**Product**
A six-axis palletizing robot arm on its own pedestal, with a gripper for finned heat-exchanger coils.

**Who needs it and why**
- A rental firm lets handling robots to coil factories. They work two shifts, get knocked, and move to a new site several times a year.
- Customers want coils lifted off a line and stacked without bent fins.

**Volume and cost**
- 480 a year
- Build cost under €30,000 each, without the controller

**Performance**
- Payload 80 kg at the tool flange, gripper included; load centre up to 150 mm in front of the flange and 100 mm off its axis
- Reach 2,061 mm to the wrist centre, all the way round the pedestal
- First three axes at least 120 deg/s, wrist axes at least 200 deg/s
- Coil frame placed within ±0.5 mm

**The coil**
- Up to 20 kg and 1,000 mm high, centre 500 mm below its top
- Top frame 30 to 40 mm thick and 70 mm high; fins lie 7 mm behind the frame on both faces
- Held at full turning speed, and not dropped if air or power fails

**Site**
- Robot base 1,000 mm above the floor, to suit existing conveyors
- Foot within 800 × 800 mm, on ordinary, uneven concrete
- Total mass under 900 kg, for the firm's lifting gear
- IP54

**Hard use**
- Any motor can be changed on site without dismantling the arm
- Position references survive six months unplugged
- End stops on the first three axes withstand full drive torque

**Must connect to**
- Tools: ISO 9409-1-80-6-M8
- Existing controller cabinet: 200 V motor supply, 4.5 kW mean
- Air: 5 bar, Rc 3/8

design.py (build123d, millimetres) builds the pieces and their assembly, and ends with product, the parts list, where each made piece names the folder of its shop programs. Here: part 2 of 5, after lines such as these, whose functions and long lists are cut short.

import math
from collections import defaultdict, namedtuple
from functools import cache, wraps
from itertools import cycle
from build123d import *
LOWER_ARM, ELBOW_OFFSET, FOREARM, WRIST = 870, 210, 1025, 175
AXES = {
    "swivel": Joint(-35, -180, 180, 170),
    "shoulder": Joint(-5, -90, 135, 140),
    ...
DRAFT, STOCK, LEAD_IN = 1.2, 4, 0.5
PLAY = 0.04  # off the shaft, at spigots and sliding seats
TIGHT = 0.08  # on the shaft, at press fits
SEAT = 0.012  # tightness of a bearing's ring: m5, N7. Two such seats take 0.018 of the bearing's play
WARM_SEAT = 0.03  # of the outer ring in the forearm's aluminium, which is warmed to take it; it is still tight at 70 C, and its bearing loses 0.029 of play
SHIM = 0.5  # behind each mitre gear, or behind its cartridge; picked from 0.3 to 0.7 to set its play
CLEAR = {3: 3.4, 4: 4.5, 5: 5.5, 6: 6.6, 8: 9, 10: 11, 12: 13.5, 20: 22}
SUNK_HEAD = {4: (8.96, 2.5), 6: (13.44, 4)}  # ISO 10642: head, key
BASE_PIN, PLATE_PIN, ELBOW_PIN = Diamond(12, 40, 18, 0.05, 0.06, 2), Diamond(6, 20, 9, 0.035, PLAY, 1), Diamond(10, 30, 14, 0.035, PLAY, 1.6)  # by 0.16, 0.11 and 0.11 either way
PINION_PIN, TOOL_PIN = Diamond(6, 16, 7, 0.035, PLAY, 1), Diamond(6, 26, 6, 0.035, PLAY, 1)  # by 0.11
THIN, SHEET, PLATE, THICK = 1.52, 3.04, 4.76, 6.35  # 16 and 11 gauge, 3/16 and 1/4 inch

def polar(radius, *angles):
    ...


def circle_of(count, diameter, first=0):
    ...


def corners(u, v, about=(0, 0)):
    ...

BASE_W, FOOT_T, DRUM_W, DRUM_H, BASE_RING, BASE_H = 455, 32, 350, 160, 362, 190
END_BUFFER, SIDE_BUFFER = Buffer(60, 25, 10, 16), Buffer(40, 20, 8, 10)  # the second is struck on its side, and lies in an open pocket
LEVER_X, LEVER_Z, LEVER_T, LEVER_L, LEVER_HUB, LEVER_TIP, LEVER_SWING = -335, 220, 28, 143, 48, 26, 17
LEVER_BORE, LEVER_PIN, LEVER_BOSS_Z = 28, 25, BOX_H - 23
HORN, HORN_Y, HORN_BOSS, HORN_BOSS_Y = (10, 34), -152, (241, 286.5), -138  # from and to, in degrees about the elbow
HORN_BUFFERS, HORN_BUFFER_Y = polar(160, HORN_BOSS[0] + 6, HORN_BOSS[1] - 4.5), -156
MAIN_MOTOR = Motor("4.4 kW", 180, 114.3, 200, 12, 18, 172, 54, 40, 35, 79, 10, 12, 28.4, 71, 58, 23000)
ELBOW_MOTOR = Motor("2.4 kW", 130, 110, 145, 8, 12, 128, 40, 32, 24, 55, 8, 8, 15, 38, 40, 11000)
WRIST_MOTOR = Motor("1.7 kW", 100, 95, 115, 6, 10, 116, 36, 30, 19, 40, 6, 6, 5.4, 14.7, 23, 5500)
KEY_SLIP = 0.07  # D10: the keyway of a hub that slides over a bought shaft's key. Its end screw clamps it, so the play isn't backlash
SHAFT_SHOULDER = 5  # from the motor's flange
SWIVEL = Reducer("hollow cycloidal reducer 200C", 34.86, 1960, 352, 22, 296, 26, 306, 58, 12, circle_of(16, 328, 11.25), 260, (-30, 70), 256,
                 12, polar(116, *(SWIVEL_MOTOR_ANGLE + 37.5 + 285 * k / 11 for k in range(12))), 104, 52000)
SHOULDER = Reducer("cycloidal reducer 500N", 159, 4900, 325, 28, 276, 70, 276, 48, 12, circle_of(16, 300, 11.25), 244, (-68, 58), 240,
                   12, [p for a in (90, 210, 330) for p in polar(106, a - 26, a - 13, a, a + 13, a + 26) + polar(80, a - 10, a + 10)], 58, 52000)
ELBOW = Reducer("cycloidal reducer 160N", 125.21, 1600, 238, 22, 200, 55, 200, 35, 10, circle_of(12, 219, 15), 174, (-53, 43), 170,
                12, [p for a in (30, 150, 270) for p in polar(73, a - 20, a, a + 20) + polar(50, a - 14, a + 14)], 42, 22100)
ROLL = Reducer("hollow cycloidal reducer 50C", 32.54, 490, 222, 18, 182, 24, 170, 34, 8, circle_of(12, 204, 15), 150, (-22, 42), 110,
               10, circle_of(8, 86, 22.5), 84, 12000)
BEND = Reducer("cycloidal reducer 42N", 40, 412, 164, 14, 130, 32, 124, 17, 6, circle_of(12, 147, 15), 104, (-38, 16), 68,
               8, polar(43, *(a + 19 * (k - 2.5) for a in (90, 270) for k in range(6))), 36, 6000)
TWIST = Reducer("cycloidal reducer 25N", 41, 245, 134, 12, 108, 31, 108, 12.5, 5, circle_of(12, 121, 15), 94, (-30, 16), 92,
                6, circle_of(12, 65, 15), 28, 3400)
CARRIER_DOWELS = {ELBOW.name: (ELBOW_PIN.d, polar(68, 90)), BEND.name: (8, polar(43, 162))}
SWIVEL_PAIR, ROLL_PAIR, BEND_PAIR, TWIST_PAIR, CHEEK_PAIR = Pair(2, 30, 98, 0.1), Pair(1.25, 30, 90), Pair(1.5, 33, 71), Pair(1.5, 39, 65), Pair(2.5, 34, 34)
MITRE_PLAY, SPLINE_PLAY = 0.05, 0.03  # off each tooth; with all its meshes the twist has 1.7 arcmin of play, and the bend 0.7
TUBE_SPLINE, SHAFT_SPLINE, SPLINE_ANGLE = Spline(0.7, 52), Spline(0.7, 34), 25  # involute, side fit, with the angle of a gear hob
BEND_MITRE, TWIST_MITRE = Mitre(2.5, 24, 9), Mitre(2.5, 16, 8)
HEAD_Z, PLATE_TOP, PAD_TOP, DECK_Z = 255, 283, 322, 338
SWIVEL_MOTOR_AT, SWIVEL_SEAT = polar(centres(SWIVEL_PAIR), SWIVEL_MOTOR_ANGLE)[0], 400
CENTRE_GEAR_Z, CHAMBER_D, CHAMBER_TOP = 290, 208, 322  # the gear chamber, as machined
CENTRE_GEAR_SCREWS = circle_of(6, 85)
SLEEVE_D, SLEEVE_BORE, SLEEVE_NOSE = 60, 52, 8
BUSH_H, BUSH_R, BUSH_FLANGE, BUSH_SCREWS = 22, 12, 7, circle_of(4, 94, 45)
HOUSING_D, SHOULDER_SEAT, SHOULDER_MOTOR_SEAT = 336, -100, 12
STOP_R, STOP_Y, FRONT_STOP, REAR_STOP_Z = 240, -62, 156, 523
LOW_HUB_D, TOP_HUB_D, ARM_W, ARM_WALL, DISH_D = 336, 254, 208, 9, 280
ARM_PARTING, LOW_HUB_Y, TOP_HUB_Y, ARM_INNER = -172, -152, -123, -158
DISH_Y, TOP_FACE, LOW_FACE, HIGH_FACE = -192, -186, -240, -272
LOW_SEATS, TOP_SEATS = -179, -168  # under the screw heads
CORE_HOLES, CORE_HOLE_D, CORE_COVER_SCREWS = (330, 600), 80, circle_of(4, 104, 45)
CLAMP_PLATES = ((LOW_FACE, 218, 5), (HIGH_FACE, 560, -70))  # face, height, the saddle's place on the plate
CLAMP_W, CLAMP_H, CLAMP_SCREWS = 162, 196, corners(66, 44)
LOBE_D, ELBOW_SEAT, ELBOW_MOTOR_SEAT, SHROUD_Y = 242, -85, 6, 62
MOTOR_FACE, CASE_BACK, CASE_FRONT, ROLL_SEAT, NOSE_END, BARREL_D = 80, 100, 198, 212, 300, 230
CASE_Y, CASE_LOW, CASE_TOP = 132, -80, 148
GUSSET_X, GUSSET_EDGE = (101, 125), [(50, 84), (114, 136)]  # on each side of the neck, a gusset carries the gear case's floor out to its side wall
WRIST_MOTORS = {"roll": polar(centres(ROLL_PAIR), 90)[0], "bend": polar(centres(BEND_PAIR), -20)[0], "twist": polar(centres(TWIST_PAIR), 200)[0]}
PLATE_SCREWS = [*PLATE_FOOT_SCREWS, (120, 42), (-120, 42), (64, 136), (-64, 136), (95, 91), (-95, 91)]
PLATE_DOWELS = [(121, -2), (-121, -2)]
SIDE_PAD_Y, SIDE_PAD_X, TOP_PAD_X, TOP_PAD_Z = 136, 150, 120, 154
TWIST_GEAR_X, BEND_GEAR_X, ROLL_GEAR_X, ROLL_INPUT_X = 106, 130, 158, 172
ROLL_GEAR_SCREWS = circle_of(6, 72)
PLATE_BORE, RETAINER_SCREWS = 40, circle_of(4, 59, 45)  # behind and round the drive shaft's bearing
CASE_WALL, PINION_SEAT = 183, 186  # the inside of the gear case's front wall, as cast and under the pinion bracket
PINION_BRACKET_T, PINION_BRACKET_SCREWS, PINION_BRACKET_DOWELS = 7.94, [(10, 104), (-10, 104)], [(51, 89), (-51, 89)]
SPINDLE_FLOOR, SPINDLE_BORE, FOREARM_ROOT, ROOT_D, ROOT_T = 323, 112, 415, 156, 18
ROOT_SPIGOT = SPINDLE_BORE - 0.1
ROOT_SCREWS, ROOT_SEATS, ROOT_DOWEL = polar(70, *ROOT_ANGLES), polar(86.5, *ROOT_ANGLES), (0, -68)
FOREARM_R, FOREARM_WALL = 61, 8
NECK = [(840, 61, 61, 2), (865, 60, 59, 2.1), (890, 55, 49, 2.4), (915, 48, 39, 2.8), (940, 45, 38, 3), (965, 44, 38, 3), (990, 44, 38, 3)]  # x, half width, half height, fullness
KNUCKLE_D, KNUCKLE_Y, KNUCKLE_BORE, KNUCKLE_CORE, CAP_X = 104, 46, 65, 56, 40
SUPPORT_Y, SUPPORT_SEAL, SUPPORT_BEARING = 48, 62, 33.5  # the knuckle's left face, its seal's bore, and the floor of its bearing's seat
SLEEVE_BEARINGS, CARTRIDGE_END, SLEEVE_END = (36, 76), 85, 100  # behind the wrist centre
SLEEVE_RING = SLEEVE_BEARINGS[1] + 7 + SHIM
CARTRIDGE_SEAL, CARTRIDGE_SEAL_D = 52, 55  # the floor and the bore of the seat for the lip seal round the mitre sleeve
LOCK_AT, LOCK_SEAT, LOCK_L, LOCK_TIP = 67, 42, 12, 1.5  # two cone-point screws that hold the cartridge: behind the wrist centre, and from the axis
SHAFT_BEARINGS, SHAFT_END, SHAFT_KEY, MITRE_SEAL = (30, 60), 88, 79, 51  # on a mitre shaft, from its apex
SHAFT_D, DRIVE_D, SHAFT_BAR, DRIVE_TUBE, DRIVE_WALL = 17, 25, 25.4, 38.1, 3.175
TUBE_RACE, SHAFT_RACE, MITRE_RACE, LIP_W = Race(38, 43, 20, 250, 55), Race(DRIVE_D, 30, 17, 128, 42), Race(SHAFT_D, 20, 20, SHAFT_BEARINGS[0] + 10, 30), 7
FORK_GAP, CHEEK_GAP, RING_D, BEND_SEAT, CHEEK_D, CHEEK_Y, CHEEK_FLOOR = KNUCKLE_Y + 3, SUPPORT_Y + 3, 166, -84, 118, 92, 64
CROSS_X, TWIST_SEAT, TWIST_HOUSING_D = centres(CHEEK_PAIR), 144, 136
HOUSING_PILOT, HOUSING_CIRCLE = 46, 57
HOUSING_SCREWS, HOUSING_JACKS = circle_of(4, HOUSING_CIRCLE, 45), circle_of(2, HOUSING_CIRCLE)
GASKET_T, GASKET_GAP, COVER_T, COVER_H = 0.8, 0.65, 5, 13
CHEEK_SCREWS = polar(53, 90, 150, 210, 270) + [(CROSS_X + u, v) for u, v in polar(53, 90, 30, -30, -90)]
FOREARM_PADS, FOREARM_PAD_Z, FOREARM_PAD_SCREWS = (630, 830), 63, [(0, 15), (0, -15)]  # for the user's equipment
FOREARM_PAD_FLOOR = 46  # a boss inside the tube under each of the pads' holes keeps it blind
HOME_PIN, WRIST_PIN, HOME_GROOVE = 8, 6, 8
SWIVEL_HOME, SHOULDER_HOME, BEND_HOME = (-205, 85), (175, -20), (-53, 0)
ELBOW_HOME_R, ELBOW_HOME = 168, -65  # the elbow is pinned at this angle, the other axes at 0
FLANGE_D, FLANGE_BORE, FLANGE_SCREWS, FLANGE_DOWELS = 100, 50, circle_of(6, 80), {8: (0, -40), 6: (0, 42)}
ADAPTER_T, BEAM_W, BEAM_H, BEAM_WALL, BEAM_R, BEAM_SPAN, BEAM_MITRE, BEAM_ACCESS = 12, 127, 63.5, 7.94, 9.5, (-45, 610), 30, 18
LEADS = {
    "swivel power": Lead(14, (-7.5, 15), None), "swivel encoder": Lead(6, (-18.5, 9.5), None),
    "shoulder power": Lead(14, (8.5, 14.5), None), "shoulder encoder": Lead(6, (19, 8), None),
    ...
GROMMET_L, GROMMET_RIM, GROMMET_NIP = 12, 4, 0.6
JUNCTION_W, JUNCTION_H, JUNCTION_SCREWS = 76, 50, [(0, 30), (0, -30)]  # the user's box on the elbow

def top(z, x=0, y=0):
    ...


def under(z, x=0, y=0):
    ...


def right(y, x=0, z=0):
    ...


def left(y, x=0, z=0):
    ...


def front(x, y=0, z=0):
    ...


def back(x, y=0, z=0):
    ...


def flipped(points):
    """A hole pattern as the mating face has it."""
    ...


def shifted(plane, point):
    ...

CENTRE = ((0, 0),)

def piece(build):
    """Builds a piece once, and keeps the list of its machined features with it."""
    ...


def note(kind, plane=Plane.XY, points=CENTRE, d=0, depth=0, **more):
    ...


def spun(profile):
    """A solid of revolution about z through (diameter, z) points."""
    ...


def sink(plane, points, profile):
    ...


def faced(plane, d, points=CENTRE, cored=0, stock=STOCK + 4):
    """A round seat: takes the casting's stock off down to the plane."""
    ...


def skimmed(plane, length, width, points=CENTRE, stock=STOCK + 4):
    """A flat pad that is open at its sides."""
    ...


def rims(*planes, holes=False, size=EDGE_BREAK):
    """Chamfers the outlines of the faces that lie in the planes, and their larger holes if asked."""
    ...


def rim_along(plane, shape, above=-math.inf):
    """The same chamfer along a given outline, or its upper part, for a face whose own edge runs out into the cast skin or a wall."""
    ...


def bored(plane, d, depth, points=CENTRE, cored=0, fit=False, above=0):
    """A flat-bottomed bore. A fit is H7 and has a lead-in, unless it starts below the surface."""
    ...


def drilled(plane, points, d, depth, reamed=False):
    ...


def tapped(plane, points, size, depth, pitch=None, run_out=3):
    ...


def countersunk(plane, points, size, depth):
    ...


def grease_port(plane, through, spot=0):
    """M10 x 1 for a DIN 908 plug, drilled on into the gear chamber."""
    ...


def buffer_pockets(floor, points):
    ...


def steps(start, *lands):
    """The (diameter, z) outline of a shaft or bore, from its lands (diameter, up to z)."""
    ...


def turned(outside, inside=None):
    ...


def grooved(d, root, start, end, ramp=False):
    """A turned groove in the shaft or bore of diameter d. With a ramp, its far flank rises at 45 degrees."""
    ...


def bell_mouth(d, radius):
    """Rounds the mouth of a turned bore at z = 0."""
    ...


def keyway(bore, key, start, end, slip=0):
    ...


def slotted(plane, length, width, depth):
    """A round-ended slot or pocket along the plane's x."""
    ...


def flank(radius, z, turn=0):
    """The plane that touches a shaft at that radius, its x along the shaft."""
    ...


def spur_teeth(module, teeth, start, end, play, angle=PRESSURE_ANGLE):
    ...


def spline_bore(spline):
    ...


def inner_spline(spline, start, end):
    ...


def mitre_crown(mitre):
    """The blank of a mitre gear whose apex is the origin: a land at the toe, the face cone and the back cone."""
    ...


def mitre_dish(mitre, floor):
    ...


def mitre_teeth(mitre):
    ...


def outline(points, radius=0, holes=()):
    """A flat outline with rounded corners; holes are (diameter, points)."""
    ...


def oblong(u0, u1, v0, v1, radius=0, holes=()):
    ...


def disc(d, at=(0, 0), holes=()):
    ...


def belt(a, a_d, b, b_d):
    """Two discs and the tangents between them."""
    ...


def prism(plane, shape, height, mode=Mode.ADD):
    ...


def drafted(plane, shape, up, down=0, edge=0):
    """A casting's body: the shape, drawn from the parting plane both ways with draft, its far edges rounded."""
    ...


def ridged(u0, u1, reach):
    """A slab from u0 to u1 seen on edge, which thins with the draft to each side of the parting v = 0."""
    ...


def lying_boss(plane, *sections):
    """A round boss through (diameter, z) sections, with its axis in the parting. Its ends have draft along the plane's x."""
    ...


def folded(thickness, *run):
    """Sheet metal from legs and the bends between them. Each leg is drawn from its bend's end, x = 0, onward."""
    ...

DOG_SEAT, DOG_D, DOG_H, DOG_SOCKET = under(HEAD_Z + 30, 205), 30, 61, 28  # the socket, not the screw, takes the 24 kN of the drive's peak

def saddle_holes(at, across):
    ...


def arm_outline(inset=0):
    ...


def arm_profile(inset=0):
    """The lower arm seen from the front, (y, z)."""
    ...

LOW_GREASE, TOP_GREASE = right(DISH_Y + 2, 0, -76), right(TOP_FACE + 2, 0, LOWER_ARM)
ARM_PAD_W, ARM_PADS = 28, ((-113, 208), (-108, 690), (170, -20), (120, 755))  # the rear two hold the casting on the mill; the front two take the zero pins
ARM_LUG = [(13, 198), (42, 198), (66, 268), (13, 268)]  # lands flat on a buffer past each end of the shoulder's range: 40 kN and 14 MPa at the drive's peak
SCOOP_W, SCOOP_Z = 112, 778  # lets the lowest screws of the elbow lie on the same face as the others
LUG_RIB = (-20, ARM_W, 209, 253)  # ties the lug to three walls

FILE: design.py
@cache
def lower_arm_outside():
    parting = right(ARM_PARTING)
    with BuildPart() as body:
        add(drafted(parting, arm_outline(), 110))
        prism(front(-200), arm_profile(), 400, Mode.INTERSECT)
        flanks = [f for f in body.faces() if 0.005 < -f.normal_at().Y < 0.05]
        fillet([e for f in body.faces() if f.normal_at().Y < -0.3 for e in f.edges() if any(e.is_same(k) for g in flanks for k in g.edges())], 12)
        add(drafted(parting, arm_outline(), 0, ARM_INNER - ARM_PARTING, edge=10))
        add(left(ARM_PARTING).location * spun([(0, 0), (LOW_HUB_D - 24, 0), (LOW_HUB_D - 30, LOW_HUB_Y + STOCK - ARM_PARTING), (0, LOW_HUB_Y + STOCK - ARM_PARTING)]))
        add(left(ARM_PARTING, 0, LOWER_ARM).location * spun([(0, 0), (TOP_HUB_D - 20, 0), (ELBOW.pilot + 24, TOP_HUB_Y + STOCK - ARM_PARTING), (0, TOP_HUB_Y + STOCK - ARM_PARTING)]))
        add(drafted(parting, outline(ARM_LUG, 6), 0, STOP_Y + END_BUFFER.d / 2 - ARM_PARTING))
        add(drafted(right(ARM_PARTING, 0, LOWER_ARM), outline(polar(130, *HORN_BOSS[::-1]) + polar(196, HORN_BOSS[0], sum(HORN_BOSS) / 2, HORN_BOSS[1]), 4), 0, HORN_BOSS_Y - ARM_PARTING))
        add(drafted(right(HIGH_FACE - 1), oblong(-SCOOP_W / 2, SCOOP_W / 2, SCOOP_Z, LOWER_ARM + 20, 20), 0, TOP_FACE - HIGH_FACE, edge=4), mode=Mode.SUBTRACT)
        for x, z in ARM_PADS:
            add(drafted(parting, oblong(x - ARM_PAD_W / 2, x + ARM_PAD_W / 2, z - 24, z + 24, 6), 22, 12, edge=3))
        add(right(DISH_Y).location * spun([(0, 0), (DISH_D - 24, 0), (DISH_D - 10, 7), (DISH_D + 4, 60), (0, 60)]), mode=Mode.SUBTRACT)
    return body.part


@cache
def lower_arm_room():
    with BuildPart() as room:
        prism(right(ARM_INNER - ARM_WALL), oblong(ARM_WALL + 3 - ARM_W / 2, ARM_W / 2 - ARM_WALL - 3, 160, 850, 24), 110)
        prism(front(-200), arm_profile(ARM_WALL), 400, Mode.INTERSECT)
        prism(right(ARM_INNER), oblong(*LUG_RIB, 12), 120, Mode.SUBTRACT)
        prism(right(ARM_INNER), oblong(-SCOOP_W / 2 - ARM_WALL, SCOOP_W / 2 + ARM_WALL, SCOOP_Z - ARM_WALL, LOWER_ARM + 40, 28), 120, Mode.SUBTRACT)
        for z in CORE_HOLES:
            prism(left(ARM_INNER - 20, 0, z), disc(CORE_HOLE_D), 30)
    return room.part


@piece
def make_lower_arm():
    low, high = left(LOW_HUB_Y), left(TOP_HUB_Y, 0, LOWER_ARM)
    low_floor, high_floor = SHOULDER_SEAT - SHOULDER.span[1], ELBOW_SEAT - ELBOW.span[1]
    dowel, dowel_at = CARRIER_DOWELS[ELBOW.name]
    with BuildPart() as arm:
        add(lower_arm_outside())
        add(lower_arm_room(), mode=Mode.SUBTRACT)
        faced(low, LOW_HUB_D - 10, stock=STOCK)
        bored(low, SHOULDER.pilot, LOW_HUB_Y - low_floor, fit=True)
        drilled(left(low_floor), flipped(SHOULDER.outs), CLEAR[12], low_floor - DISH_Y + 1)
        faced(high, ELBOW.pilot + 44, stock=STOCK)
        bored(high, ELBOW.pilot, TOP_HUB_Y - high_floor, fit=True)
        drilled(left(high_floor, 0, LOWER_ARM), flipped(ELBOW.outs), CLEAR[12], high_floor - TOP_SEATS + 1)
        drilled(right(ARM_PARTING - 24), about((-6, 0), ARM_PADS[:2]), 6, 38)
        drilled(left(high_floor, 0, LOWER_ARM), flipped(dowel_at), dowel, 16, reamed=True)
        drilled(left(ARM_INNER), flipped([SHOULDER_HOME, *about((0, LOWER_ARM), polar(ELBOW_HOME_R, sum(HORN) / 2 + ELBOW_HOME))]), HOME_PIN, 38, reamed=True)
        buffer_pockets(left(HORN_BUFFER_Y, 0, LOWER_ARM), flipped(HORN_BUFFERS))
        slotted(Plane((0, low_floor, -44), x_dir=(0, 0, 1), z_dir=(0, 1, 0)), 78, 14, 3)  # grease way to the plug
        for z in CORE_HOLES:
            tapped(left(ARM_INNER, 0, z), CORE_COVER_SCREWS, 5, ARM_WALL + 2)
        bored(right(DISH_Y), 20, LOW_SEATS - DISH_Y, SHOULDER.outs, cored=CLEAR[12])
        bored(right(TOP_FACE, 0, LOWER_ARM), 20, TOP_SEATS - TOP_FACE, ELBOW.outs, above=2)
        for face, z, seat in CLAMP_PLATES:
            tapped(right(face, 0, z), CLAMP_SCREWS + saddle_holes((0, seat), 0), 6, ARM_WALL + 4)
        grease_port(LOW_GREASE, 32, spot=3)
        grease_port(TOP_GREASE, 58, spot=3)
        rims(low, high)
    return arm.part


def case_outline(inset=0):
    """The wrist motors' gear case seen along the roll axis."""
    half = [(0, CASE_LOW - 3 + inset), (CASE_Y - inset, CASE_LOW + inset), (CASE_Y - inset, 50 - inset / 4), (74 - inset / 2, CASE_TOP - inset), (0, CASE_TOP + 2 - inset)]
    return outline(half + [(-u, v) for u, v in half[-2:0:-1]], 24)


# the gear case's inlet and vent, and the elbow reducer's vent
ELBOW_GREASE = right(2 - CASE_Y, 150, ELBOW_OFFSET - 42), left(SIDE_PAD_Y, SIDE_PAD_X, ELBOW_OFFSET + 37), left(ELBOW_MOTOR_SEAT, 0, -76)


@cache
def elbow_outside():
    with BuildPart() as case:
        prism(front(CASE_BACK - 20, 0, ELBOW_OFFSET), case_outline(), 150)
        prism(top(0), outline([(CASE_BACK - 6, 0), (CASE_BACK - 3, -140), (CASE_FRONT - 16, -140), (CASE_FRONT - 3, -115), (CASE_FRONT, 0),
                               (CASE_FRONT - 3, 115), (CASE_FRONT - 16, 140), (CASE_BACK - 3, 140)]), 400, Mode.INTERSECT)
    with BuildPart() as gussets:
        prism(front(CASE_BACK), outline(GUSSET_EDGE + [(-y, z) for y, z in GUSSET_EDGE[::-1]]), CASE_FRONT - CASE_BACK)
        prism(top(0), ridged(*GUSSET_X, CASE_Y), ELBOW_OFFSET, Mode.INTERSECT)
    with BuildPart() as body:
        add(drafted(right(0), disc(LOBE_D + 4), STOCK - ELBOW_SEAT, SHROUD_Y, edge=3))
        add(drafted(right(0), belt((0, 0), LOBE_D - 10, (158, 122), 76) - oblong(-60, CASE_BACK, 121, 200, 16), 58, SHROUD_Y - 6, edge=14))
        add(case.part)
        add(gussets.part)
        add(drafted(right(0), outline(polar(134, *HORN[::-1]) + polar(195, *HORN), 8), 3 - HORN_Y, 6))
        add(lying_boss(front(0, 0, ELBOW_OFFSET), (BARREL_D - 60, CASE_BACK + 14), (BARREL_D, 146), (BARREL_D, ROLL_SEAT + 3)))
        add(drafted(right(0, SIDE_PAD_X, ELBOW_OFFSET), oblong(-34, 30, -14, 40, 8), SIDE_PAD_Y + 3))
        add(drafted(right(0, SIDE_PAD_X, ELBOW_OFFSET - 12), oblong(-22, 22, -62, 62, 8), 0, SIDE_PAD_Y + 3))
        add(drafted(right(0, TOP_PAD_X, ELBOW_OFFSET), oblong(-16, 16, 100, TOP_PAD_Z + 4, 5), 52, 52))
        add(left(ELBOW_MOTOR_SEAT + 3).location * spun([(0, 0), (186, 0), (198, 6), (216, 60), (0, 60)]), mode=Mode.SUBTRACT)  # the elbow motor's recess
    return body.part


@cache
def elbow_room():
    with BuildPart() as room:
        add(right(0).location * spun([(0, -16), (102, -16), (102, 22), (ELBOW.spigot - 16, 22), (ELBOW.spigot - 8, 26), (ELBOW.spigot - 8, 96), (0, 96)]))
        prism(front(CASE_BACK - 14, 0, ELBOW_OFFSET), case_outline(21), 40)
        prism(front(CASE_BACK + 26, 0, ELBOW_OFFSET), case_outline(16), CASE_WALL - CASE_BACK - 26)
        prism(right(42), outline([(122, 20), (182, 124), (182, 164), (134, 164), (130, 106), (64, 106), (104, 66)], 5), 56)
        prism(front(152, 0, ELBOW_OFFSET), disc(ROLL.spigot - 8), 72)
    return room.part


@piece
def make_elbow_housing():
    ring, wall = right(ELBOW_SEAT), left(ELBOW_MOTOR_SEAT)
    rear, inner, nose = back(CASE_BACK, 0, ELBOW_OFFSET), back(PINION_SEAT, 0, ELBOW_OFFSET), front(ROLL_SEAT, 0, ELBOW_OFFSET)
    with BuildPart() as housing:
        add(elbow_outside())
        add(elbow_room(), mode=Mode.SUBTRACT)
        faced(ring, LOBE_D + 4, cored=ELBOW.spigot - 8, stock=STOCK)
        bored(ring, ELBOW.spigot, 20, cored=ELBOW.spigot - 8, fit=True)
        bored(ring.offset(-20), ELBOW.spigot - 4, ELBOW.rear - 17, cored=ELBOW.spigot - 8)
        tapped(ring, ELBOW.screws, ELBOW.screw, 26)
        faced(right(HORN_Y), 98, polar(ELBOW_HOME_R, sum(HORN) / 2), stock=STOCK)
        drilled(right(HORN_Y), polar(ELBOW_HOME_R, sum(HORN) / 2), HOME_PIN, 16, reamed=True)
        faced(wall, 178, cored=102, stock=STOCK)
        bored(wall, ELBOW_MOTOR.pilot, 8, cored=102, fit=True)
        tapped(wall, circle_of(4, ELBOW_MOTOR.circle, 45), ELBOW_MOTOR.screw, 16)
        skimmed(shifted(rear, (0, 36)), 2 * CASE_Y + 10, 240)
        tapped(rear, PLATE_SCREWS, 8, 18)
        drilled(rear, PLATE_DOWELS, PLATE_PIN.d, 11, reamed=True)
        slotted(shifted(inner.offset(STOCK), (0, 94)), 140, 44, STOCK)
        tapped(inner, PINION_BRACKET_SCREWS, 6, 14)
        drilled(inner, PINION_BRACKET_DOWELS, PINION_PIN.d, 9, reamed=True)
        faced(nose, BARREL_D + 10, cored=ROLL.spigot - 8, stock=6)
        bored(nose, ROLL.spigot, 20, cored=ROLL.spigot - 8, fit=True)
        bored(nose.offset(-20), ROLL.spigot - 4, ROLL_SEAT - CASE_WALL - 16, cored=ROLL.spigot - 8)
        tapped(nose, ROLL.screws, ROLL.screw, 20.5, run_out=1.6)  # drilled short, to stay blind towards the gear case
        skimmed(BRACKET_PAD, 70, 60, stock=3)
        tapped(BRACKET_PAD, BRACKET_SCREWS, 6, 11.5)
        skimmed(USER_PAD, 48, 130, stock=3)
        tapped(USER_PAD, JUNCTION_SCREWS, 5, 12)
        skimmed(HOOD_PAD, 38, 110, stock=STOCK)
        tapped(HOOD_PAD, HOOD_SCREWS, 6, 11)
        for port, through, spot in zip(ELBOW_GREASE, (16, 24, 30), (3, 0, 0)):
            grease_port(port, through, spot)
        rims(ring, right(HORN_Y), nose, BRACKET_PAD)
        rim_along(rear, case_outline(), above=CASE_LOW)
    return housing.part


BRACKET_PAD, BRACKET_SCREWS = right(-SIDE_PAD_Y, SIDE_PAD_X - 2, ELBOW_OFFSET + 13), corners(17, 10, (0, 5))
USER_PAD = left(SIDE_PAD_Y, SIDE_PAD_X, ELBOW_OFFSET - 12)
HOOD_PAD, HOOD_SCREWS = top(ELBOW_OFFSET + TOP_PAD_Z, TOP_PAD_X), [(0, 36), (0, -36)]
NOSE_L, NOSE_T, SEAL_D, SEAL_SEAT, SEAL_W = NOSE_END - ROLL_SEAT - ROLL.flange_t, 12, 120, 140, 12


@cache
def nose_outside():
    return spun([(0, -3), (ROLL.flange + 7, -3), (ROLL.flange + 6, NOSE_T + 2), (192, NOSE_T + 2), (186, NOSE_T + 6), (184, 26), (164, 52), (162, NOSE_L + 3), (0, NOSE_L + 3)])


@cache
def nose_room():
    return spun([(0, -8), (164, -8), (162, 22), (SEAL_SEAT - 10, 50), (SEAL_SEAT - 12, NOSE_L + 8), (0, NOSE_L + 8)])


@piece
def make_roll_nose():
    with BuildPart() as nose:
        add(nose_outside())
        add(nose_room(), mode=Mode.SUBTRACT)
        faced(under(0), ROLL.flange + 20, cored=162, stock=3)
        bored(under(0), ROLL.front_d, ROLL.front - ROLL.flange_t + 2, cored=160, fit=True)
        drilled(under(0), ROLL.screws, CLEAR[8], NOSE_T + 3)
        faced(top(NOSE_L), 190, cored=SEAL_SEAT - 12, stock=3)
        bored(top(NOSE_L), SEAL_SEAT, SEAL_W, cored=SEAL_SEAT - 12, fit=True)
        faced(top(NOSE_T), 17, ROLL.screws, cored=CLEAR[8], stock=6)
        slotted(top(NOSE_L, 0, 80).rotated((0, 0, 90)), 14, HOME_GROOVE, 5)
    return nose.part


def oval(x, half_y, half_z, fullness):
    """A section of the forearm: 2 is an ellipse, 3 is fuller."""
    bulge = lambda v: math.copysign(abs(v) ** (2 / fullness), v)
    return Face(Wire(Edge.make_spline([Vector(x, half_y * bulge(u), half_z * bulge(v)) for u, v in circle_of(24, 2, 90)], periodic=True, parameters=list(range(25)))))


@cache
def forearm_outside():
    axis = front(0).location
    with BuildPart() as root:
        add(axis * spun([(0, FOREARM_ROOT + 4), (ROOT_D - 4, FOREARM_ROOT + 4), (ROOT_D - 6, FOREARM_ROOT + 30), (2 * FOREARM_R - 2, 590), (0, 590)]))
        for u, v in corners(1, 1):  # four flutes leave ribs between the pairs of screws
            prism(front(FOREARM_ROOT), outline([(u * 22, v * 24), (u * 100, v * 18), (u * 100, v * 100), (u * 18, v * 100)][::u * v]), 200, Mode.SUBTRACT)
    with BuildPart() as body:
        add(axis * spun([(0, FOREARM_ROOT - 10), (ROOT_D, FOREARM_ROOT - 8), (ROOT_D, FOREARM_ROOT + ROOT_T + 1), (0, FOREARM_ROOT + ROOT_T + 4)]))
        tube = [(x, FOREARM_R, FOREARM_R, 2) for x in range(FOREARM_ROOT, NECK[0][0], 25)]
        loft([oval(*row) for row in tube + NECK])
        add(root.part)
        add(drafted(right(0, FOREARM), disc(KNUCKLE_D + 1), KNUCKLE_Y + 3, SUPPORT_Y + 3))
        for x in HOSE_BOSSES:
            add(drafted(left(0, x), disc(30), HOSE_BOSS_Y, edge=2))
        for x in FOREARM_PADS:
            add(drafted(right(0, x), oblong(-12, 12, 44, FOREARM_PAD_Z + 3, 2), 26, 26))
    return body.part


HOSE_BOSSES, HOSE_BOSS_Y = (620, 820), FOREARM_R + 8  # for the gripper's lines
KNUCKLE_GREASE = top(47, FOREARM)  # sunk, to clear the fork; the grease leaves through the bend reducer, at its cover's plug
LOCK_SEATS = right(-LOCK_SEAT, FOREARM - LOCK_AT), left(LOCK_SEAT, FOREARM - LOCK_AT)


@cache
def forearm_room():
    bore = 2 * (FOREARM_R - FOREARM_WALL)
    with BuildPart() as room:
        add(front(0).location * spun([(0, FOREARM_ROOT - 20), (92, FOREARM_ROOT - 20), (92, FOREARM_ROOT + 20), (bore, FOREARM_ROOT + 50), (bore, 845), (88, 875), (KNUCKLE_CORE, 910),
                                      (KNUCKLE_CORE, FOREARM - 30), (60, FOREARM - 26), (60, FOREARM + 60), (0, FOREARM + 60)]))
        add(right(0, FOREARM).location * spun([(0, -56), (42, -56), (42, 0), (58, 0), (58, 56), (0, 56)]))
        for x in FOREARM_PADS:
            sink(top(FOREARM_PAD_FLOOR, x), FOREARM_PAD_SCREWS, [(0, 0), (8, 0), (14, FOREARM_WALL), (0, FOREARM_WALL)])
    return room.part


@piece
def make_forearm():
    root, reducer, support = back(FOREARM_ROOT), right(-KNUCKLE_Y, FOREARM), left(SUPPORT_Y, FOREARM)
    with BuildPart() as forearm:
        add(forearm_outside())
        add(forearm_room(), mode=Mode.SUBTRACT)
        faced(root.offset(5), ROOT_D + 10, cored=92, stock=5)
        note("spigot", root, CENTRE, ROOT_SPIGOT, 5, rim=ROOT_D + 4)
        sink(root, CENTRE, [(ROOT_SPIGOT, 0), (ROOT_D + 4, 0), (ROOT_D + 4, 5), (ROOT_SPIGOT - 2 * LEAD_IN, 5), (ROOT_SPIGOT, 5 - LEAD_IN)])
        # the screws' seats are cut from the side, behind the flange
        note("back seats", root.offset(-ROOT_T), ROOT_SEATS, 50, 12)
        sink(root.offset(-ROOT_T), ROOT_SEATS, [(0, -12), (50, -12), (50, 0), (0, 0)])
        drilled(root, ROOT_SCREWS, CLEAR[8], ROOT_T + 1)
        drilled(root, [ROOT_DOWEL], 8, 11, reamed=True)
        faced(front(FOREARM + CAP_X), KNUCKLE_BORE + 5, cored=KNUCKLE_CORE, stock=KNUCKLE_D / 2 + 1 - CAP_X)
        bored(front(FOREARM + CAP_X), KNUCKLE_BORE, CAP_X + SLEEVE_BEARINGS[0], cored=KNUCKLE_CORE, fit=True)
        bored(front(FOREARM - SLEEVE_BEARINGS[0]), KNUCKLE_BORE, CARTRIDGE_END + SHIM - SLEEVE_BEARINGS[0], cored=KNUCKLE_CORE, fit=True, above=1)
        for seat in LOCK_SEATS:
            faced(seat, 12)
            tapped(seat, CENTRE, 6, LOCK_L)
        grease_port(KNUCKLE_GREASE, 18, spot=7)
        faced(reducer, KNUCKLE_D + 8, cored=58, stock=3)
        bored(reducer, BEND.pilot, 26, cored=58, fit=True)
        tapped(reducer, BEND.outs, BEND.out_screw, 18)
        drilled(reducer, *CARRIER_DOWELS[BEND.name][::-1], 11, reamed=True)
        faced(support, KNUCKLE_D + 8, cored=42, stock=3)
        bored(support, SUPPORT_SEAL, LIP_W, cored=42, fit=True)
        bored(support.offset(-LIP_W), 58 - WARM_SEAT, SUPPORT_Y - LIP_W - SUPPORT_BEARING, cored=42, fit=True)
        bored(left(SUPPORT_BEARING, FOREARM), 53, 15, cored=42)
        for x in HOSE_BOSSES:
            tapped(left(HOSE_BOSS_Y, x), CENTRE, 5, 8.5)
        for x in FOREARM_PADS:
            skimmed(top(FOREARM_PAD_Z, x), 26, 56, stock=STOCK)
            tapped(top(FOREARM_PAD_Z, x), FOREARM_PAD_SCREWS, 6, 9)
        faced(support.offset(-5), 12, [BEND_HOME])
        drilled(support.offset(-5), [BEND_HOME], WRIST_PIN, 5, reamed=True)
    return forearm.part


def cheek_outline(d):
    return belt((0, 0), d, (CROSS_X, 0), d)


FORK_GREASE = right(BEND_SEAT + 7, 96)  # the twist reducer's inlet; its outlet is the plug in the middle of its carrier


@cache
def fork_outside():
    with BuildPart() as body:
        add(drafted(right(0), disc(RING_D + 3), 3 - BEND_SEAT))
        add(drafted(right(0), belt((0, 0), RING_D - 4, (CROSS_X, 0), CHEEK_D - 6), -BEND_SEAT - 5, edge=14))
        add(drafted(right(0), cheek_outline(CHEEK_D + 4), 0, CHEEK_Y + 3))
        add(lying_boss(front(0), (70, 62), (TWIST_HOUSING_D, 100), (TWIST_HOUSING_D, TWIST_SEAT + 3)))
    return body.part


@cache
def fork_room():
    """The slot that the forearm swings in, and the two reducers' rooms."""
    swing = AXES["bend"].high
    edge = [(Rot(0, 0, -swing) * Pos(-x, NECK[-1][2] + 3)).position for x in (0, 190)]
    with BuildPart() as room:
        with BuildSketch(right(CHEEK_GAP)) as slot:
            Circle(KNUCKLE_D / 2 + 3)
            Polygon((edge[0].X, 0), *[(p.X, p.Y) for p in (edge[0] + (edge[1] - edge[0]) * 0.2, edge[1])], (-120, edge[1].Y), (-120, 0), align=None)
            mirror(about=Plane.XZ)
        extrude(amount=CHEEK_GAP + FORK_GAP)
        prism(right(2 - FORK_GAP), disc(BEND.spigot - 7), 53)
        prism(left(0), disc(38), 110)
        prism(left(-56, CROSS_X), disc(32), 146)
        prism(front(CROSS_X), disc(30), 40)
        prism(left(CHEEK_FLOOR + 3), cheek_outline(88), 40)
        prism(front(TWIST_SEAT - TWIST.rear + 2), disc(TWIST.spigot - 8), 50)
    return room.part

@piece
def make_wrist_fork():
    ring, cheek, floor, nose = right(BEND_SEAT), left(CHEEK_Y), left(CHEEK_FLOOR), front(TWIST_SEAT)
    with BuildPart() as fork:
        add(fork_outside())
        add(fork_room(), mode=Mode.SUBTRACT)
        faced(ring, RING_D + 12, cored=BEND.spigot - 7, stock=3)
        bored(ring, BEND.spigot, -BEND_SEAT - FORK_GAP + 1, cored=BEND.spigot - 7, fit=True)
        tapped(ring, BEND.screws, BEND.screw, 18)
        skimmed(left(CHEEK_Y, CROSS_X / 2), CROSS_X + CHEEK_D + 10, CHEEK_D + 10, stock=3)
        slotted(left(CHEEK_Y, CROSS_X / 2), CROSS_X + 94, 94, CHEEK_Y - CHEEK_FLOOR)
        bored(floor, HOUSING_PILOT, CHEEK_FLOOR - CHEEK_GAP + 2, cored=38, fit=True)
        bored(floor, HOUSING_PILOT, CHEEK_FLOOR + 24, [(CROSS_X, 0)], cored=32, fit=True)
        for x, turn in ((0, 0), (CROSS_X, 180 / CHEEK_PAIR.wheel)):  # half a tooth apart, so that both gears' holes come over their screws at once
            tapped(left(CHEEK_FLOOR, x), circle_of(4, HOUSING_CIRCLE, 45 + turn), 4, 8)
        tapped(cheek, CHEEK_SCREWS, 5, 12)
        faced(nose, TWIST_HOUSING_D + 6, cored=TWIST.spigot - 8, stock=5)
        bored(nose, TWIST.spigot, TWIST.rear + 1, fit=True)
        bored(nose.offset(-TWIST.rear - 1), 47, 20)
        tapped(nose, TWIST.screws, TWIST.screw, 15)
        grease_port(FORK_GREASE, 24, spot=3)
        drilled(cheek, [BEND_HOME], WRIST_PIN, CHEEK_Y - CHEEK_GAP + 1, reamed=True)
        rims(ring, cheek)
        rim_along(nose, disc(TWIST_HOUSING_D))
        slotted(front(TWIST_SEAT + 1, 78), 20, HOME_GROOVE, 4)
    return fork.part


# ================================================================ gears and shafts
def tip_d(module, teeth):
    return module * (teeth + 2)


SWIVEL_PINION_L = SWIVEL_SEAT - SHAFT_SHOULDER - CENTRE_GEAR_Z + 2
PINION_L = {axis: x + 17 - MOTOR_FACE - SHAFT_SHOULDER for axis, x in (("roll", ROLL_GEAR_X), ("bend", BEND_GEAR_X - 2), ("twist", TWIST_GEAR_X))}


def pinion(motor, pair, hub, length, face):
    """Slides onto the motor's keyed shaft; a washer and an end screw draw it against the shaft's shoulder."""
    with BuildPart() as gear:
        turned(steps(0, (hub, length - face), (tip_d(pair.module, pair.pinion), length)), steps(0, (motor.shaft, length)))
        keyway(motor.shaft, motor.key, 0, length, KEY_SLIP)
        spur_teeth(pair.module, pair.pinion, length - face, length, pair.play)
    return gear.part


@piece
def make_swivel_pinion():
    return pinion(MAIN_MOTOR, SWIVEL_PAIR, 52, SWIVEL_PINION_L, 26)


@piece
def make_roll_pinion():
    return pinion(WRIST_MOTOR, ROLL_PAIR, 33, PINION_L["roll"], 19)


JOURNAL_SEAT, JOURNAL_BEARING = 2, 3  # of the end screw and the bearing, from the pinion's end


@piece
def make_pinion_journal():
    """Pressed into the long roll pinion, it carries the bearing that takes the tooth force off the motor's shaft."""
    with BuildPart() as journal:
        turned(steps(-12, (WRIST_MOTOR.shaft + 0.03, 0), (26, JOURNAL_SEAT), (19.5, JOURNAL_BEARING), (17 + SEAT, 9)), steps(-12, (CLEAR[6], JOURNAL_SEAT), (11, 9)))
    return journal.part


HUB_WASHER_T, MITRE_WASHER_T, WASHER_PLUG_L = 4, 5, 14


@piece
def make_hub_washer():
    with BuildPart() as washer:
        turned(steps(0, (26, HUB_WASHER_T)), steps(0, (CLEAR[6], HUB_WASHER_T)))
    return washer.part


@piece
def make_swivel_pinion_washer():
    """Its plug stands in the pinion's bore, and keeps it flat under the end screw's preload."""
    with BuildPart() as washer:
        turned(steps(-WASHER_PLUG_L, (MAIN_MOTOR.shaft - 0.2, 0), (44, HUB_WASHER_T)), steps(-WASHER_PLUG_L, (CLEAR[12], HUB_WASHER_T)))
    return washer.part


@piece
def make_twist_mitre_washer():
    with BuildPart() as washer:
        turned(steps(0, (18, MITRE_WASHER_T)), steps(0, (CLEAR[5], MITRE_WASHER_T)))
    return washer.part


@piece
def make_shaft_washer():
    """Draws the drive shaft into its bearing, and holds the inner ring against the twist gear."""
    head = SUNK_HEAD[6][0]
    with BuildPart() as washer:
        turned(steps(0, (31, HUB_WASHER_T)), steps(0, (CLEAR[6], HUB_WASHER_T - (head - CLEAR[6]) / 2)) + [(head, HUB_WASHER_T)])
    return washer.part


@piece
def make_bend_pinion():
    return pinion(WRIST_MOTOR, BEND_PAIR, 34, PINION_L["bend"], 17)


@piece
def make_twist_pinion():
    return pinion(WRIST_MOTOR, TWIST_PAIR, 34, PINION_L["twist"], 18)


@piece
def make_centre_gear():
    with BuildPart() as gear:
        turned(steps(0, (tip_d(SWIVEL_PAIR.module, SWIVEL_PAIR.wheel), 22)), steps(0, (SWIVEL.bore, 2), (SLEEVE_D + 10, 22)))
        drilled(top(22), CENTRE_GEAR_SCREWS, CLEAR[6], 21)
        spur_teeth(SWIVEL_PAIR.module, SWIVEL_PAIR.wheel, 0, 22, SWIVEL_PAIR.play)
    return gear.part


@piece
def make_roll_gear():
    with BuildPart() as gear:
        turned(steps(0, (tip_d(ROLL_PAIR.module, ROLL_PAIR.wheel), 16)), steps(0, (58 - SEAT, 7), (54, 14), (ROLL.bore, 16)))
        drilled(under(0), ROLL_GEAR_SCREWS, CLEAR[5], 15)
        spur_teeth(ROLL_PAIR.module, ROLL_PAIR.wheel, 0, 16, ROLL_PAIR.play)
    return gear.part


SNAP_RING, SNAP_GROOVE = (43.5, 48.1, 1.5), 1.6  # SW 45: bore, outside, thickness; its groove's width
BEND_GEAR_RING = ROLL_GEAR_X + 7 - BEND_GEAR_X


@piece
def make_bend_gear():
    """Its bearing lies between a shoulder and a snap ring. The roll gear's screws go in through its web."""
    journal = ROLL_GEAR_X - BEND_GEAR_X
    end = BEND_GEAR_RING + 4
    with BuildPart() as gear:
        turned(steps(0, (tip_d(BEND_PAIR.module, BEND_PAIR.wheel), 13), (49, journal), (45 + SEAT, end)), steps(0, (SHAFT_RACE.seat, LIP_W), (spline_bore(TUBE_SPLINE), end)))
        grooved(45, SNAP_RING[0], BEND_GEAR_RING, BEND_GEAR_RING + SNAP_GROOVE)
        drilled(under(0), ROLL_GEAR_SCREWS, 10, 14)
        inner_spline(TUBE_SPLINE, 0, end)
        spur_teeth(BEND_PAIR.module, BEND_PAIR.wheel, 0, 13, BEND_PAIR.play)
    return gear.part


TWIST_GEAR_L, TWIST_GEAR_SCREW = SHAFT_RACE.x - CASE_BACK, 23
Key = namedtuple("Key", "width height length seat")  # DIN 6885 A
MITRE_KEY, DRIVE_KEY = Key(5, 5, 14, 3), Key(8, 7, 20, 4)


@piece
def make_twist_gear():
    start = TWIST_GEAR_X - CASE_BACK
    with BuildPart() as gear:
        turned(steps(0, (35, start), (tip_d(TWIST_PAIR.module, TWIST_PAIR.wheel), start + 14), (42, TWIST_GEAR_L)), steps(0, (DRIVE_D, TWIST_GEAR_L)))
        tapped(flank(21, TWIST_GEAR_SCREW, 180), CENTRE, 5, 11)
        keyway(DRIVE_D, DRIVE_KEY.width, 0, TWIST_GEAR_L)
        spur_teeth(TWIST_PAIR.module, TWIST_PAIR.wheel, start, start + 14, TWIST_PAIR.play)
    return gear.part


CHEEK_GEAR_Z = SHAFT_BEARINGS[1] + 10


@piece
def make_cheek_gear():
    """Pressed onto its shaft on the bench. The bearing housing's screws go in and come out through its web."""
    length = SHAFT_END + 1 - CHEEK_GEAR_Z
    with BuildPart() as gear:
        turned(steps(0, (24, 2), (36, length - 12), (tip_d(CHEEK_PAIR.module, CHEEK_PAIR.wheel), length)), steps(0, (SHAFT_D, length)))
        keyway(SHAFT_D, 5, 0, length)
        drilled(top(length), HOUSING_SCREWS, 8, 13)
        spur_teeth(CHEEK_PAIR.module, CHEEK_PAIR.wheel, length - 12, length, CHEEK_PAIR.play)
    return gear.part


def mitre_gear(mitre, floor, hub, end, bore, key):
    with BuildPart() as gear:
        crown = mitre_crown(mitre)
        turned(crown + steps(crown[-1][1], (hub, end - SHIM)), mitre_dish(mitre, floor) + steps(floor, (bore, end - SHIM)))
        keyway(bore, key, floor - 3, end, KEY_SLIP)
        mitre_teeth(mitre)
    return gear.part


BEND_MITRE_FLOOR, TWIST_MITRE_FLOOR, TWIST_MITRE_END = 28, 19, 37
BEND_STUB, TWIST_STUB = 19, 12  # the reducers' input shafts


@piece
def make_bend_mitre_gear():
    return mitre_gear(BEND_MITRE, BEND_MITRE_FLOOR, 33, KNUCKLE_Y, BEND_STUB, 6)


@piece
def make_twist_mitre_gear():
    return mitre_gear(TWIST_MITRE, TWIST_MITRE_FLOOR, 24, TWIST_MITRE_END, TWIST_STUB, 4)


RELIEF_W = 6  # the groove that a blind spline's cutter runs out into


@piece
def make_mitre_sleeve():
    """The bend drive's hollow mitre gear. The twist drive's mitre shaft runs in it, through a lip seal, and the drive tube slides into its funnelled spline."""
    bore, relief, ring_back = spline_bore(TUBE_SPLINE), CHEEK_GEAR_Z + 2, SLEEVE_RING + SNAP_RING[2]
    with BuildPart() as sleeve:
        crown = mitre_crown(BEND_MITRE)
        turned(crown + steps(crown[-1][1], (49, SLEEVE_BEARINGS[0]), (45 + SEAT, SLEEVE_END)),
               mitre_dish(BEND_MITRE, BEND_MITRE_FLOOR) + steps(BEND_MITRE_FLOOR, (35 - SEAT, MITRE_RACE.x), (MITRE_RACE.seat, MITRE_SEAL), (26, SHAFT_BEARINGS[1]), (35 - SEAT, CHEEK_GEAR_Z))
               + steps(relief - 0.5, (bore, SLEEVE_END - 4)) + [(42, SLEEVE_END)])
        grooved(45, SNAP_RING[0], ring_back - SNAP_GROOVE, ring_back)
        grooved(bore, bore + 3.2, relief, relief + RELIEF_W)
        inner_spline(TUBE_SPLINE, relief + 2, SLEEVE_END)
        mitre_teeth(BEND_MITRE)
    return sleeve.part


@piece
def make_sleeve_cartridge():
    """Takes the mitre sleeve's bearings and outer seal on the bench, and slides into the forearm. Two cone points on its groove's ramp press it against the shim that sets the mesh."""
    (start, second), d, root = SLEEVE_BEARINGS, KNUCKLE_BORE - PLAY, 59
    ramp = LOCK_AT + LOCK_TIP / 2 - (LOCK_SEAT - LOCK_L - root / 2)
    with BuildPart() as cartridge:
        turned(steps(start, (d, CARTRIDGE_END - 3)) + [(d - 1.5, CARTRIDGE_END)], steps(start, (58 - SEAT, start + 7), (CARTRIDGE_SEAL_D, CARTRIDGE_SEAL), (47, second - 2), (53, second), (58 - SEAT, CARTRIDGE_END)))
        grooved(d, root, LOCK_AT - 4, ramp, ramp=True)
    return cartridge.part


@piece
def make_bearing_spacer():
    """Lies between the inner rings on a cheek's mitre shaft, so that the end screw doesn't pull through the balls."""
    with BuildPart() as spacer:
        turned(*[steps(SHAFT_BEARINGS[0] + 10, (d, SHAFT_BEARINGS[1])) for d in (22.8, SHAFT_D + 0.2)])
    return spacer.part


@piece
def make_mitre_shaft():
    with BuildPart() as shaft:
        crown = mitre_crown(TWIST_MITRE)
        turned(crown + steps(crown[-1][1], (22, SHAFT_BEARINGS[0] - SHIM), (SHAFT_D + SEAT, SHAFT_END)))
        tapped(top(SHAFT_END), CENTRE, 6, 11)
        slotted(flank(SHAFT_D / 2 + 0.1, SHAFT_KEY), MITRE_KEY.length, MITRE_KEY.width, MITRE_KEY.seat + 0.1)
        mitre_teeth(TWIST_MITRE)
    return shaft.part


COUPLING_L, COUPLING_FLOOR, SPLINE_L = 50, SHAFT_END + 1 - CHEEK_GEAR_Z, 30
DRIVE_SHAFT_X, DRIVE_TUBE_X = CASE_BACK - 12, BEND_GEAR_X + LIP_W + 2
DRIVE_SHAFT_L, DRIVE_TUBE_L = FOREARM - SHAFT_END - 11 - DRIVE_SHAFT_X, FOREARM - CHEEK_GEAR_Z - 8 - DRIVE_TUBE_X
DRIVE_KEY_X = CASE_BACK + TWIST_GEAR_L / 2


NECK_L, NECK_R = 9, 3.969  # a 5/16 inch ball mill


def ground(bar, bore, *lands):
    """A long shaft, ground all over from its bar, with a lead-in cone at each end."""
    (first, _), *middle, (last, length) = steps(0, *lands)
    outside = [(bar - 0.9, 0), (first, 2), *middle, (last, length - 2), (bar - 0.9, length)]
    note("ground", outside=outside)
    add(spun([(bore, 0), *outside, (bore, length)]))


def outer_spline(spline, tip, inward):
    """A hobbed spline from the shaft's end at z = tip, and the neck that the hob runs out into."""
    floor, neck = round(spline.module * (spline.teeth - 2.8), 1) / 2, tip + inward * (SPLINE_L + NECK_L / 2)
    for turn in (0, 180):
        note("neck", flank(floor, neck, turn), d=2 * floor)
    with BuildSketch(Plane.XZ) as groove:
        with Locations((floor + NECK_R, neck)):
            SlotCenterToCenter(NECK_L, 2 * NECK_R, rotation=90)
    revolve(groove.sketch, Axis.Z, mode=Mode.SUBTRACT)
    spur_teeth(*spline, *sorted((tip, tip + inward * SPLINE_L)), SPLINE_PLAY, SPLINE_ANGLE)


@piece
def make_drive_shaft():
    """It turns at up to 2400 rpm, and would whirl at 4100."""
    with BuildPart() as shaft:
        ground(SHAFT_BAR, 0, (DRIVE_D + SEAT, SHAFT_RACE.x + SHAFT_RACE.width - DRIVE_SHAFT_X), (tip_d(*SHAFT_SPLINE), DRIVE_SHAFT_L))
        slotted(flank(SHAFT_BAR / 2, DRIVE_KEY_X - DRIVE_SHAFT_X), DRIVE_KEY.length, DRIVE_KEY.width, DRIVE_KEY.seat + (SHAFT_BAR - DRIVE_D) / 2)
        outer_spline(SHAFT_SPLINE, DRIVE_SHAFT_L, -1)
        tapped(under(0), CENTRE, 6, 14)
    return shaft.part


@piece
def make_drive_tube():
    """Splined at both ends: the rear is bonded into the bend gear, the front slides in the mitre sleeve. The peak of 32 N m puts 6 MPa on the flanks and 14 on the necks."""
    race, d = TUBE_RACE.x - DRIVE_TUBE_X, tip_d(*TUBE_SPLINE)
    with BuildPart() as tube:
        ground(DRIVE_TUBE, DRIVE_TUBE - 2 * DRIVE_WALL, (d, race), (TUBE_RACE.bore + SEAT, race + TUBE_RACE.width), (d, DRIVE_TUBE_L))
        outer_spline(TUBE_SPLINE, 0, 1)
        outer_spline(TUBE_SPLINE, DRIVE_TUBE_L, -1)
    return tube.part


@piece
def make_coupling():
    """Keyed and screwed to the first mitre shaft; the drive shaft slides into its funnelled spline."""
    bore, relief = spline_bore(SHAFT_SPLINE), COUPLING_FLOOR + 2
    with BuildPart() as coupling:
        turned(steps(0, (24, 1), (30, COUPLING_L - 2)) + [(29, COUPLING_L)], steps(0, (SHAFT_D + 0.03, COUPLING_FLOOR), (bore, COUPLING_L - 3)) + [(27.5, COUPLING_L)])
        grooved(bore, bore + 3.2, relief, relief + RELIEF_W)
        keyway(SHAFT_D, MITRE_KEY.width, 0, COUPLING_L)
        inner_spline(SHAFT_SPLINE, relief + 2, COUPLING_L)
    return coupling.part


# ================================================================ other turned and milled pieces
@piece
def make_bearing_housing():
    """Carries a mitre shaft in the fork's cheek."""
    with BuildPart() as housing:
        turned([(43, SHAFT_BEARINGS[0])] + steps(SHAFT_BEARINGS[0] + 3, (45 + SEAT, SUPPORT_Y + 1), (HOUSING_PILOT - PLAY, CHEEK_FLOOR), (66, CHEEK_GEAR_Z)),
               steps(SHAFT_BEARINGS[0], (35 - SEAT, SHAFT_BEARINGS[0] + 10), (30, SHAFT_BEARINGS[1]), (35 - SEAT, CHEEK_GEAR_Z)))
        drilled(top(CHEEK_GEAR_Z), HOUSING_SCREWS, CLEAR[4], 7)
        tapped(top(CHEEK_GEAR_Z), HOUSING_JACKS, 4, 8)
    return housing.part


CARRIER_Z = BASE_H + SWIVEL.span[0]
SLEEVE_Z, BUSH_Z = CARRIER_Z - SLEEVE_NOSE, CARRIER_Z - BUSH_H


@piece
def make_cable_sleeve():
    """Its seal is pressed in from below once the head is screwed down; a cone of 14 degrees opens the lip."""
    collar, end = CHAMBER_TOP - SLEEVE_Z, DECK_Z - 2 - SLEEVE_Z
    with BuildPart() as sleeve:
        turned([(SLEEVE_D - 4, 0)] + steps(SLEEVE_NOSE, (SLEEVE_D, collar - 4), (SLEEVE_D + 6, collar), (SLEEVE_D + TIGHT, end)), steps(0, (SLEEVE_BORE, end)))
    return sleeve.part


@piece
def make_harness_bush():
    """A smooth bell mouth that keeps the leads off the sleeve's steel edge. Its flange holds the sleeve's seal in.."""
    with BuildPart() as bush:
        turned(steps(0, (80, BUSH_H - BUSH_FLANGE), (106, BUSH_H)), steps(0, (SLEEVE_BORE - 1, BUSH_R + 1), (SLEEVE_D + 4, BUSH_H)))
        bell_mouth(SLEEVE_BORE - 1, BUSH_R)
        drilled(top(BUSH_H), BUSH_SCREWS, CLEAR[4], BUSH_FLANGE + 1)
    return bush.part


@piece
def make_sleeve_grommet():
    """Shuts the cable sleeve against splashes and dust. Pressed in, it closes on each lead."""
    with BuildPart() as grommet:
        add(spun([(0, -GROMMET_L), (SLEEVE_BORE - 0.6, -GROMMET_L), (SLEEVE_BORE + GROMMET_NIP / 2, 2 - GROMMET_L), (SLEEVE_BORE + GROMMET_NIP, 0),
                  (SLEEVE_D, 0), (SLEEVE_D - 4, GROMMET_RIM), (0, GROMMET_RIM)]))
        for lead in LEADS.values():
            prism(top(-GROMMET_L), disc(lead.d, lead.sleeve), GROMMET_L + GROMMET_RIM, Mode.SUBTRACT)
    return grommet.part


@piece
def make_swivel_dog():
    with BuildPart() as dog:
        turned(steps(0, (DOG_D - PLAY, DOG_H)), steps(0, (CLEAR[10], DOG_H - 11), (18, DOG_H)))
    return dog.part


@piece
def make_lever_pin():
    with BuildPart() as pin:
        turned(steps(LEVER_BOSS_Z - LEVER_Z, (LEVER_PIN + 0.05, 0), (LEVER_BORE - 2 * PLAY, LEVER_T + 0.2), (36, LEVER_T + 5)))
    return pin.part


SPINDLE_X = ROLL_SEAT + ROLL.span[1]


@piece
def make_roll_spindle():
    """z is the forearm's x."""
    with BuildPart() as spindle:
        turned(steps(SPINDLE_X - 4, (SEAL_D, NOSE_END + 3), (ROOT_D - 8, NOSE_END + 30), (ROOT_D, FOREARM_ROOT)),
               steps(SPINDLE_X - 4, (ROLL.pilot, SPINDLE_X), (TUBE_RACE.seat, SPINDLE_FLOOR), (SPINDLE_BORE, FOREARM_ROOT)))
        drilled(under(SPINDLE_X), ROLL.outs, CLEAR[10], SPINDLE_FLOOR - SPINDLE_X + 1)
        tapped(top(FOREARM_ROOT), ROOT_SCREWS, 8, 23)
        drilled(top(FOREARM_ROOT), [ROOT_DOWEL], 8, 11, reamed=True)
        slotted(flank(ROOT_D / 2 - 4, NOSE_END + 12, 90), 26, HOME_GROOVE, 3)
    return spindle.part


BEND_COVER_T, BEND_COVER_H = 10, 19


@piece
def make_bend_cover():
    with BuildPart() as cover:
        turned(steps(0, (BEND.flange, BEND_COVER_T)) + [(134, BEND_COVER_T), (132, BEND_COVER_H - 5), (124, BEND_COVER_H - 2), (86, BEND_COVER_H - 2), (80, BEND_COVER_H)],
               steps(0, (BEND.front_d, 4), (108, 12), (9, BEND_COVER_H)))
        drilled(under(0), BEND.screws, CLEAR[6], BEND_COVER_T + 1)
        tapped(top(BEND_COVER_H), CENTRE, 10, 9, pitch=1)
    return cover.part


FLANGE_T = WRIST - TWIST_SEAT - TWIST.span[1]


@piece
def make_tool_flange():
    """ISO 9409-1-80-6-M8; z = 0 is the tool's face."""
    with BuildPart() as flange:
        turned(steps(-FLANGE_T - 3, (FLANGE_D, 0)), steps(-FLANGE_T - 3, (TWIST.pilot, -FLANGE_T), (25, -6), (FLANGE_BORE, 0)))
        tapped(top(0), FLANGE_SCREWS, 8, FLANGE_T + 2.5)
        for d, at in FLANGE_DOWELS.items():
            drilled(top(0), [at], d, 8, reamed=True)
        slotted(top(0, FLANGE_D / 2 + 5), 16, HOME_GROOVE, 12)
        drilled(top(0), TWIST.outs, CLEAR[6], FLANGE_T + 1)
        bored(top(0), 11, 7, TWIST.outs, cored=CLEAR[6])
    return flange.part


@piece
def make_tool_adapter():
    with BuildPart() as adapter:
        turned(steps(-5, (FLANGE_BORE - PLAY, 0), (FLANGE_D + 4, ADAPTER_T), (FLANGE_BORE - 0.2, ADAPTER_T + 4)), steps(-5, (25, ADAPTER_T + 4)))
        drilled(under(0), FLANGE_SCREWS, CLEAR[8], ADAPTER_T + 1)
        for d, at in FLANGE_DOWELS.items():
            drilled(under(0), flipped([at]), d, ADAPTER_T + 1, reamed=True)
    return adapter.part


def profiled(plane, shape, depth, edge=0):
    """A milled outline that stands from depth below the plane up to it."""
    note("profile", plane, depth=depth, shape=shape, edge=edge)
    with BuildPart() as block:
        prism(plane.offset(-depth), shape, depth)
        if edge:
            fillet(block.faces().sort_by(Axis((0, 0, 0), plane.z_dir))[-1].edges(), edge)
    add(block.part)


@piece
def make_stop_lever():
    with BuildPart() as lever:
        profiled(top(LEVER_T), belt((0, 0), LEVER_HUB, (LEVER_L, 0), LEVER_TIP), LEVER_T)
        bored(top(LEVER_T), LEVER_BORE, LEVER_T + 0.5, fit=True)
    return lever.part


@piece
def make_motor_plate():
    """z = 0 is the motors' face; z runs forward."""
    thickness = CASE_BACK - MOTOR_FACE
    inner, motors = top(thickness), list(WRIST_MOTORS.values())
    with BuildPart() as plate:
        profiled(inner, case_outline(), thickness)
        bored(inner, 66, thickness + 0.5, motors)
        bored(inner, 47 - SEAT, 12, fit=True)
        tapped(inner, RETAINER_SCREWS, 4, 10.5)
        drilled(inner, PLATE_SCREWS, CLEAR[8], thickness + 0.5)
        drilled(inner, PLATE_DOWELS, PLATE_PIN.d, 11, reamed=True)
        bored(under(0), PLATE_BORE, thickness - 11.5, fit=True)
        bored(under(0), WRIST_MOTOR.pilot, 5, flipped(motors), cored=66, fit=True)
        for at in flipped(motors):
            tapped(shifted(under(0), at), circle_of(4, WRIST_MOTOR.circle, 45), WRIST_MOTOR.screw, 12)
    return plate.part


CHEEK_GREASE = [(CROSS_X / 2, 28), (CROSS_X / 2, -28)]  # inlet and outlet, on either side of the mesh


@piece
def make_cheek_cover():
    with BuildPart() as cover:
        profiled(under(0), cheek_outline(CHEEK_D), COVER_T)
        profiled(top(COVER_H), cheek_outline(94), COVER_H - COVER_T, edge=5)
        bored(under(0), 30, 7, [(0, 0), (CROSS_X, 0)])
        drilled(under(0), CHEEK_SCREWS, CLEAR[5], COVER_T + 1)
        drilled(under(0), [BEND_HOME], CLEAR[WRIST_PIN], COVER_T + 1)
        tapped(top(COVER_H), CHEEK_GREASE, 10, COVER_H + 2, pitch=1)
    return cover.part


# ================================================================ sheet, plate and tube
BEND_R, THIN_R = 6.5, 1.6


def rounded_leg(points, roots, holes=()):
    """A leg of a bent piece, with its corners rounded but for those at the x of roots, where it meets a bend."""
    with BuildSketch() as leg:
        add(outline(points, holes=holes))
        fillet([v for v in leg.face().outer_wire().vertices() if all(abs(v.X - x) > 0.01 for x in roots)], 5)
    return leg.sketch


def flat_piece(thickness, shape):
    with BuildPart() as sheet:
        folded(thickness, shape)
    return sheet.part


@piece
def make_cheek_gasket():
    with BuildSketch() as ring:
        add(cheek_outline(CHEEK_D))
        add(cheek_outline(94), mode=Mode.SUBTRACT)
        with Locations(*CHEEK_SCREWS):
            Circle(CLEAR[5] / 2, mode=Mode.SUBTRACT)
        add(disc(CLEAR[WRIST_PIN], BEND_HOME), mode=Mode.SUBTRACT)
    return flat_piece(GASKET_T, ring.sketch)


@piece
def make_pinion_bracket():
    """Takes the roll pinion's outer bearing, which slides in it.."""
    half, face = [(14, 58.5), (60, 82), (60, 96), (20, 113)], top(PINION_BRACKET_T)
    with BuildPart() as bracket:
        folded(PINION_BRACKET_T, outline(half + [(-u, v) for u, v in half[::-1]], 5, [(16, [WRIST_MOTORS["roll"]])]))
        bored(face, BEARINGS[6803][2], PINION_BRACKET_T + 0.5, [WRIST_MOTORS["roll"]], cored=16, fit=True)
        drilled(face, PINION_BRACKET_SCREWS, CLEAR[6], PINION_BRACKET_T + 0.5)
        drilled(face, PINION_BRACKET_DOWELS, PINION_PIN.d, PINION_BRACKET_T + 0.5, reamed=True)
    return bracket.part


@piece
def make_shaft_retainer():
    """Holds the outer ring of the drive shaft's bearing in the motor plate.."""
    with BuildPart() as retainer:
        folded(SHEET, disc(74, holes=[(42.5, CENTRE)]))
        countersunk(top(SHEET), RETAINER_SCREWS, 4, SHEET + 1)
    return retainer.part


@piece
def make_tube_retainer():
    """Holds the outer ring of the bend gear's bearing in the roll gear.."""
    return flat_piece(THIN, disc(86, holes=[(54, CENTRE), (CLEAR[5], ROLL_GEAR_SCREWS)]))


def about(at, points):
    return [(at[0] + u, at[1] + v) for u, v in points]
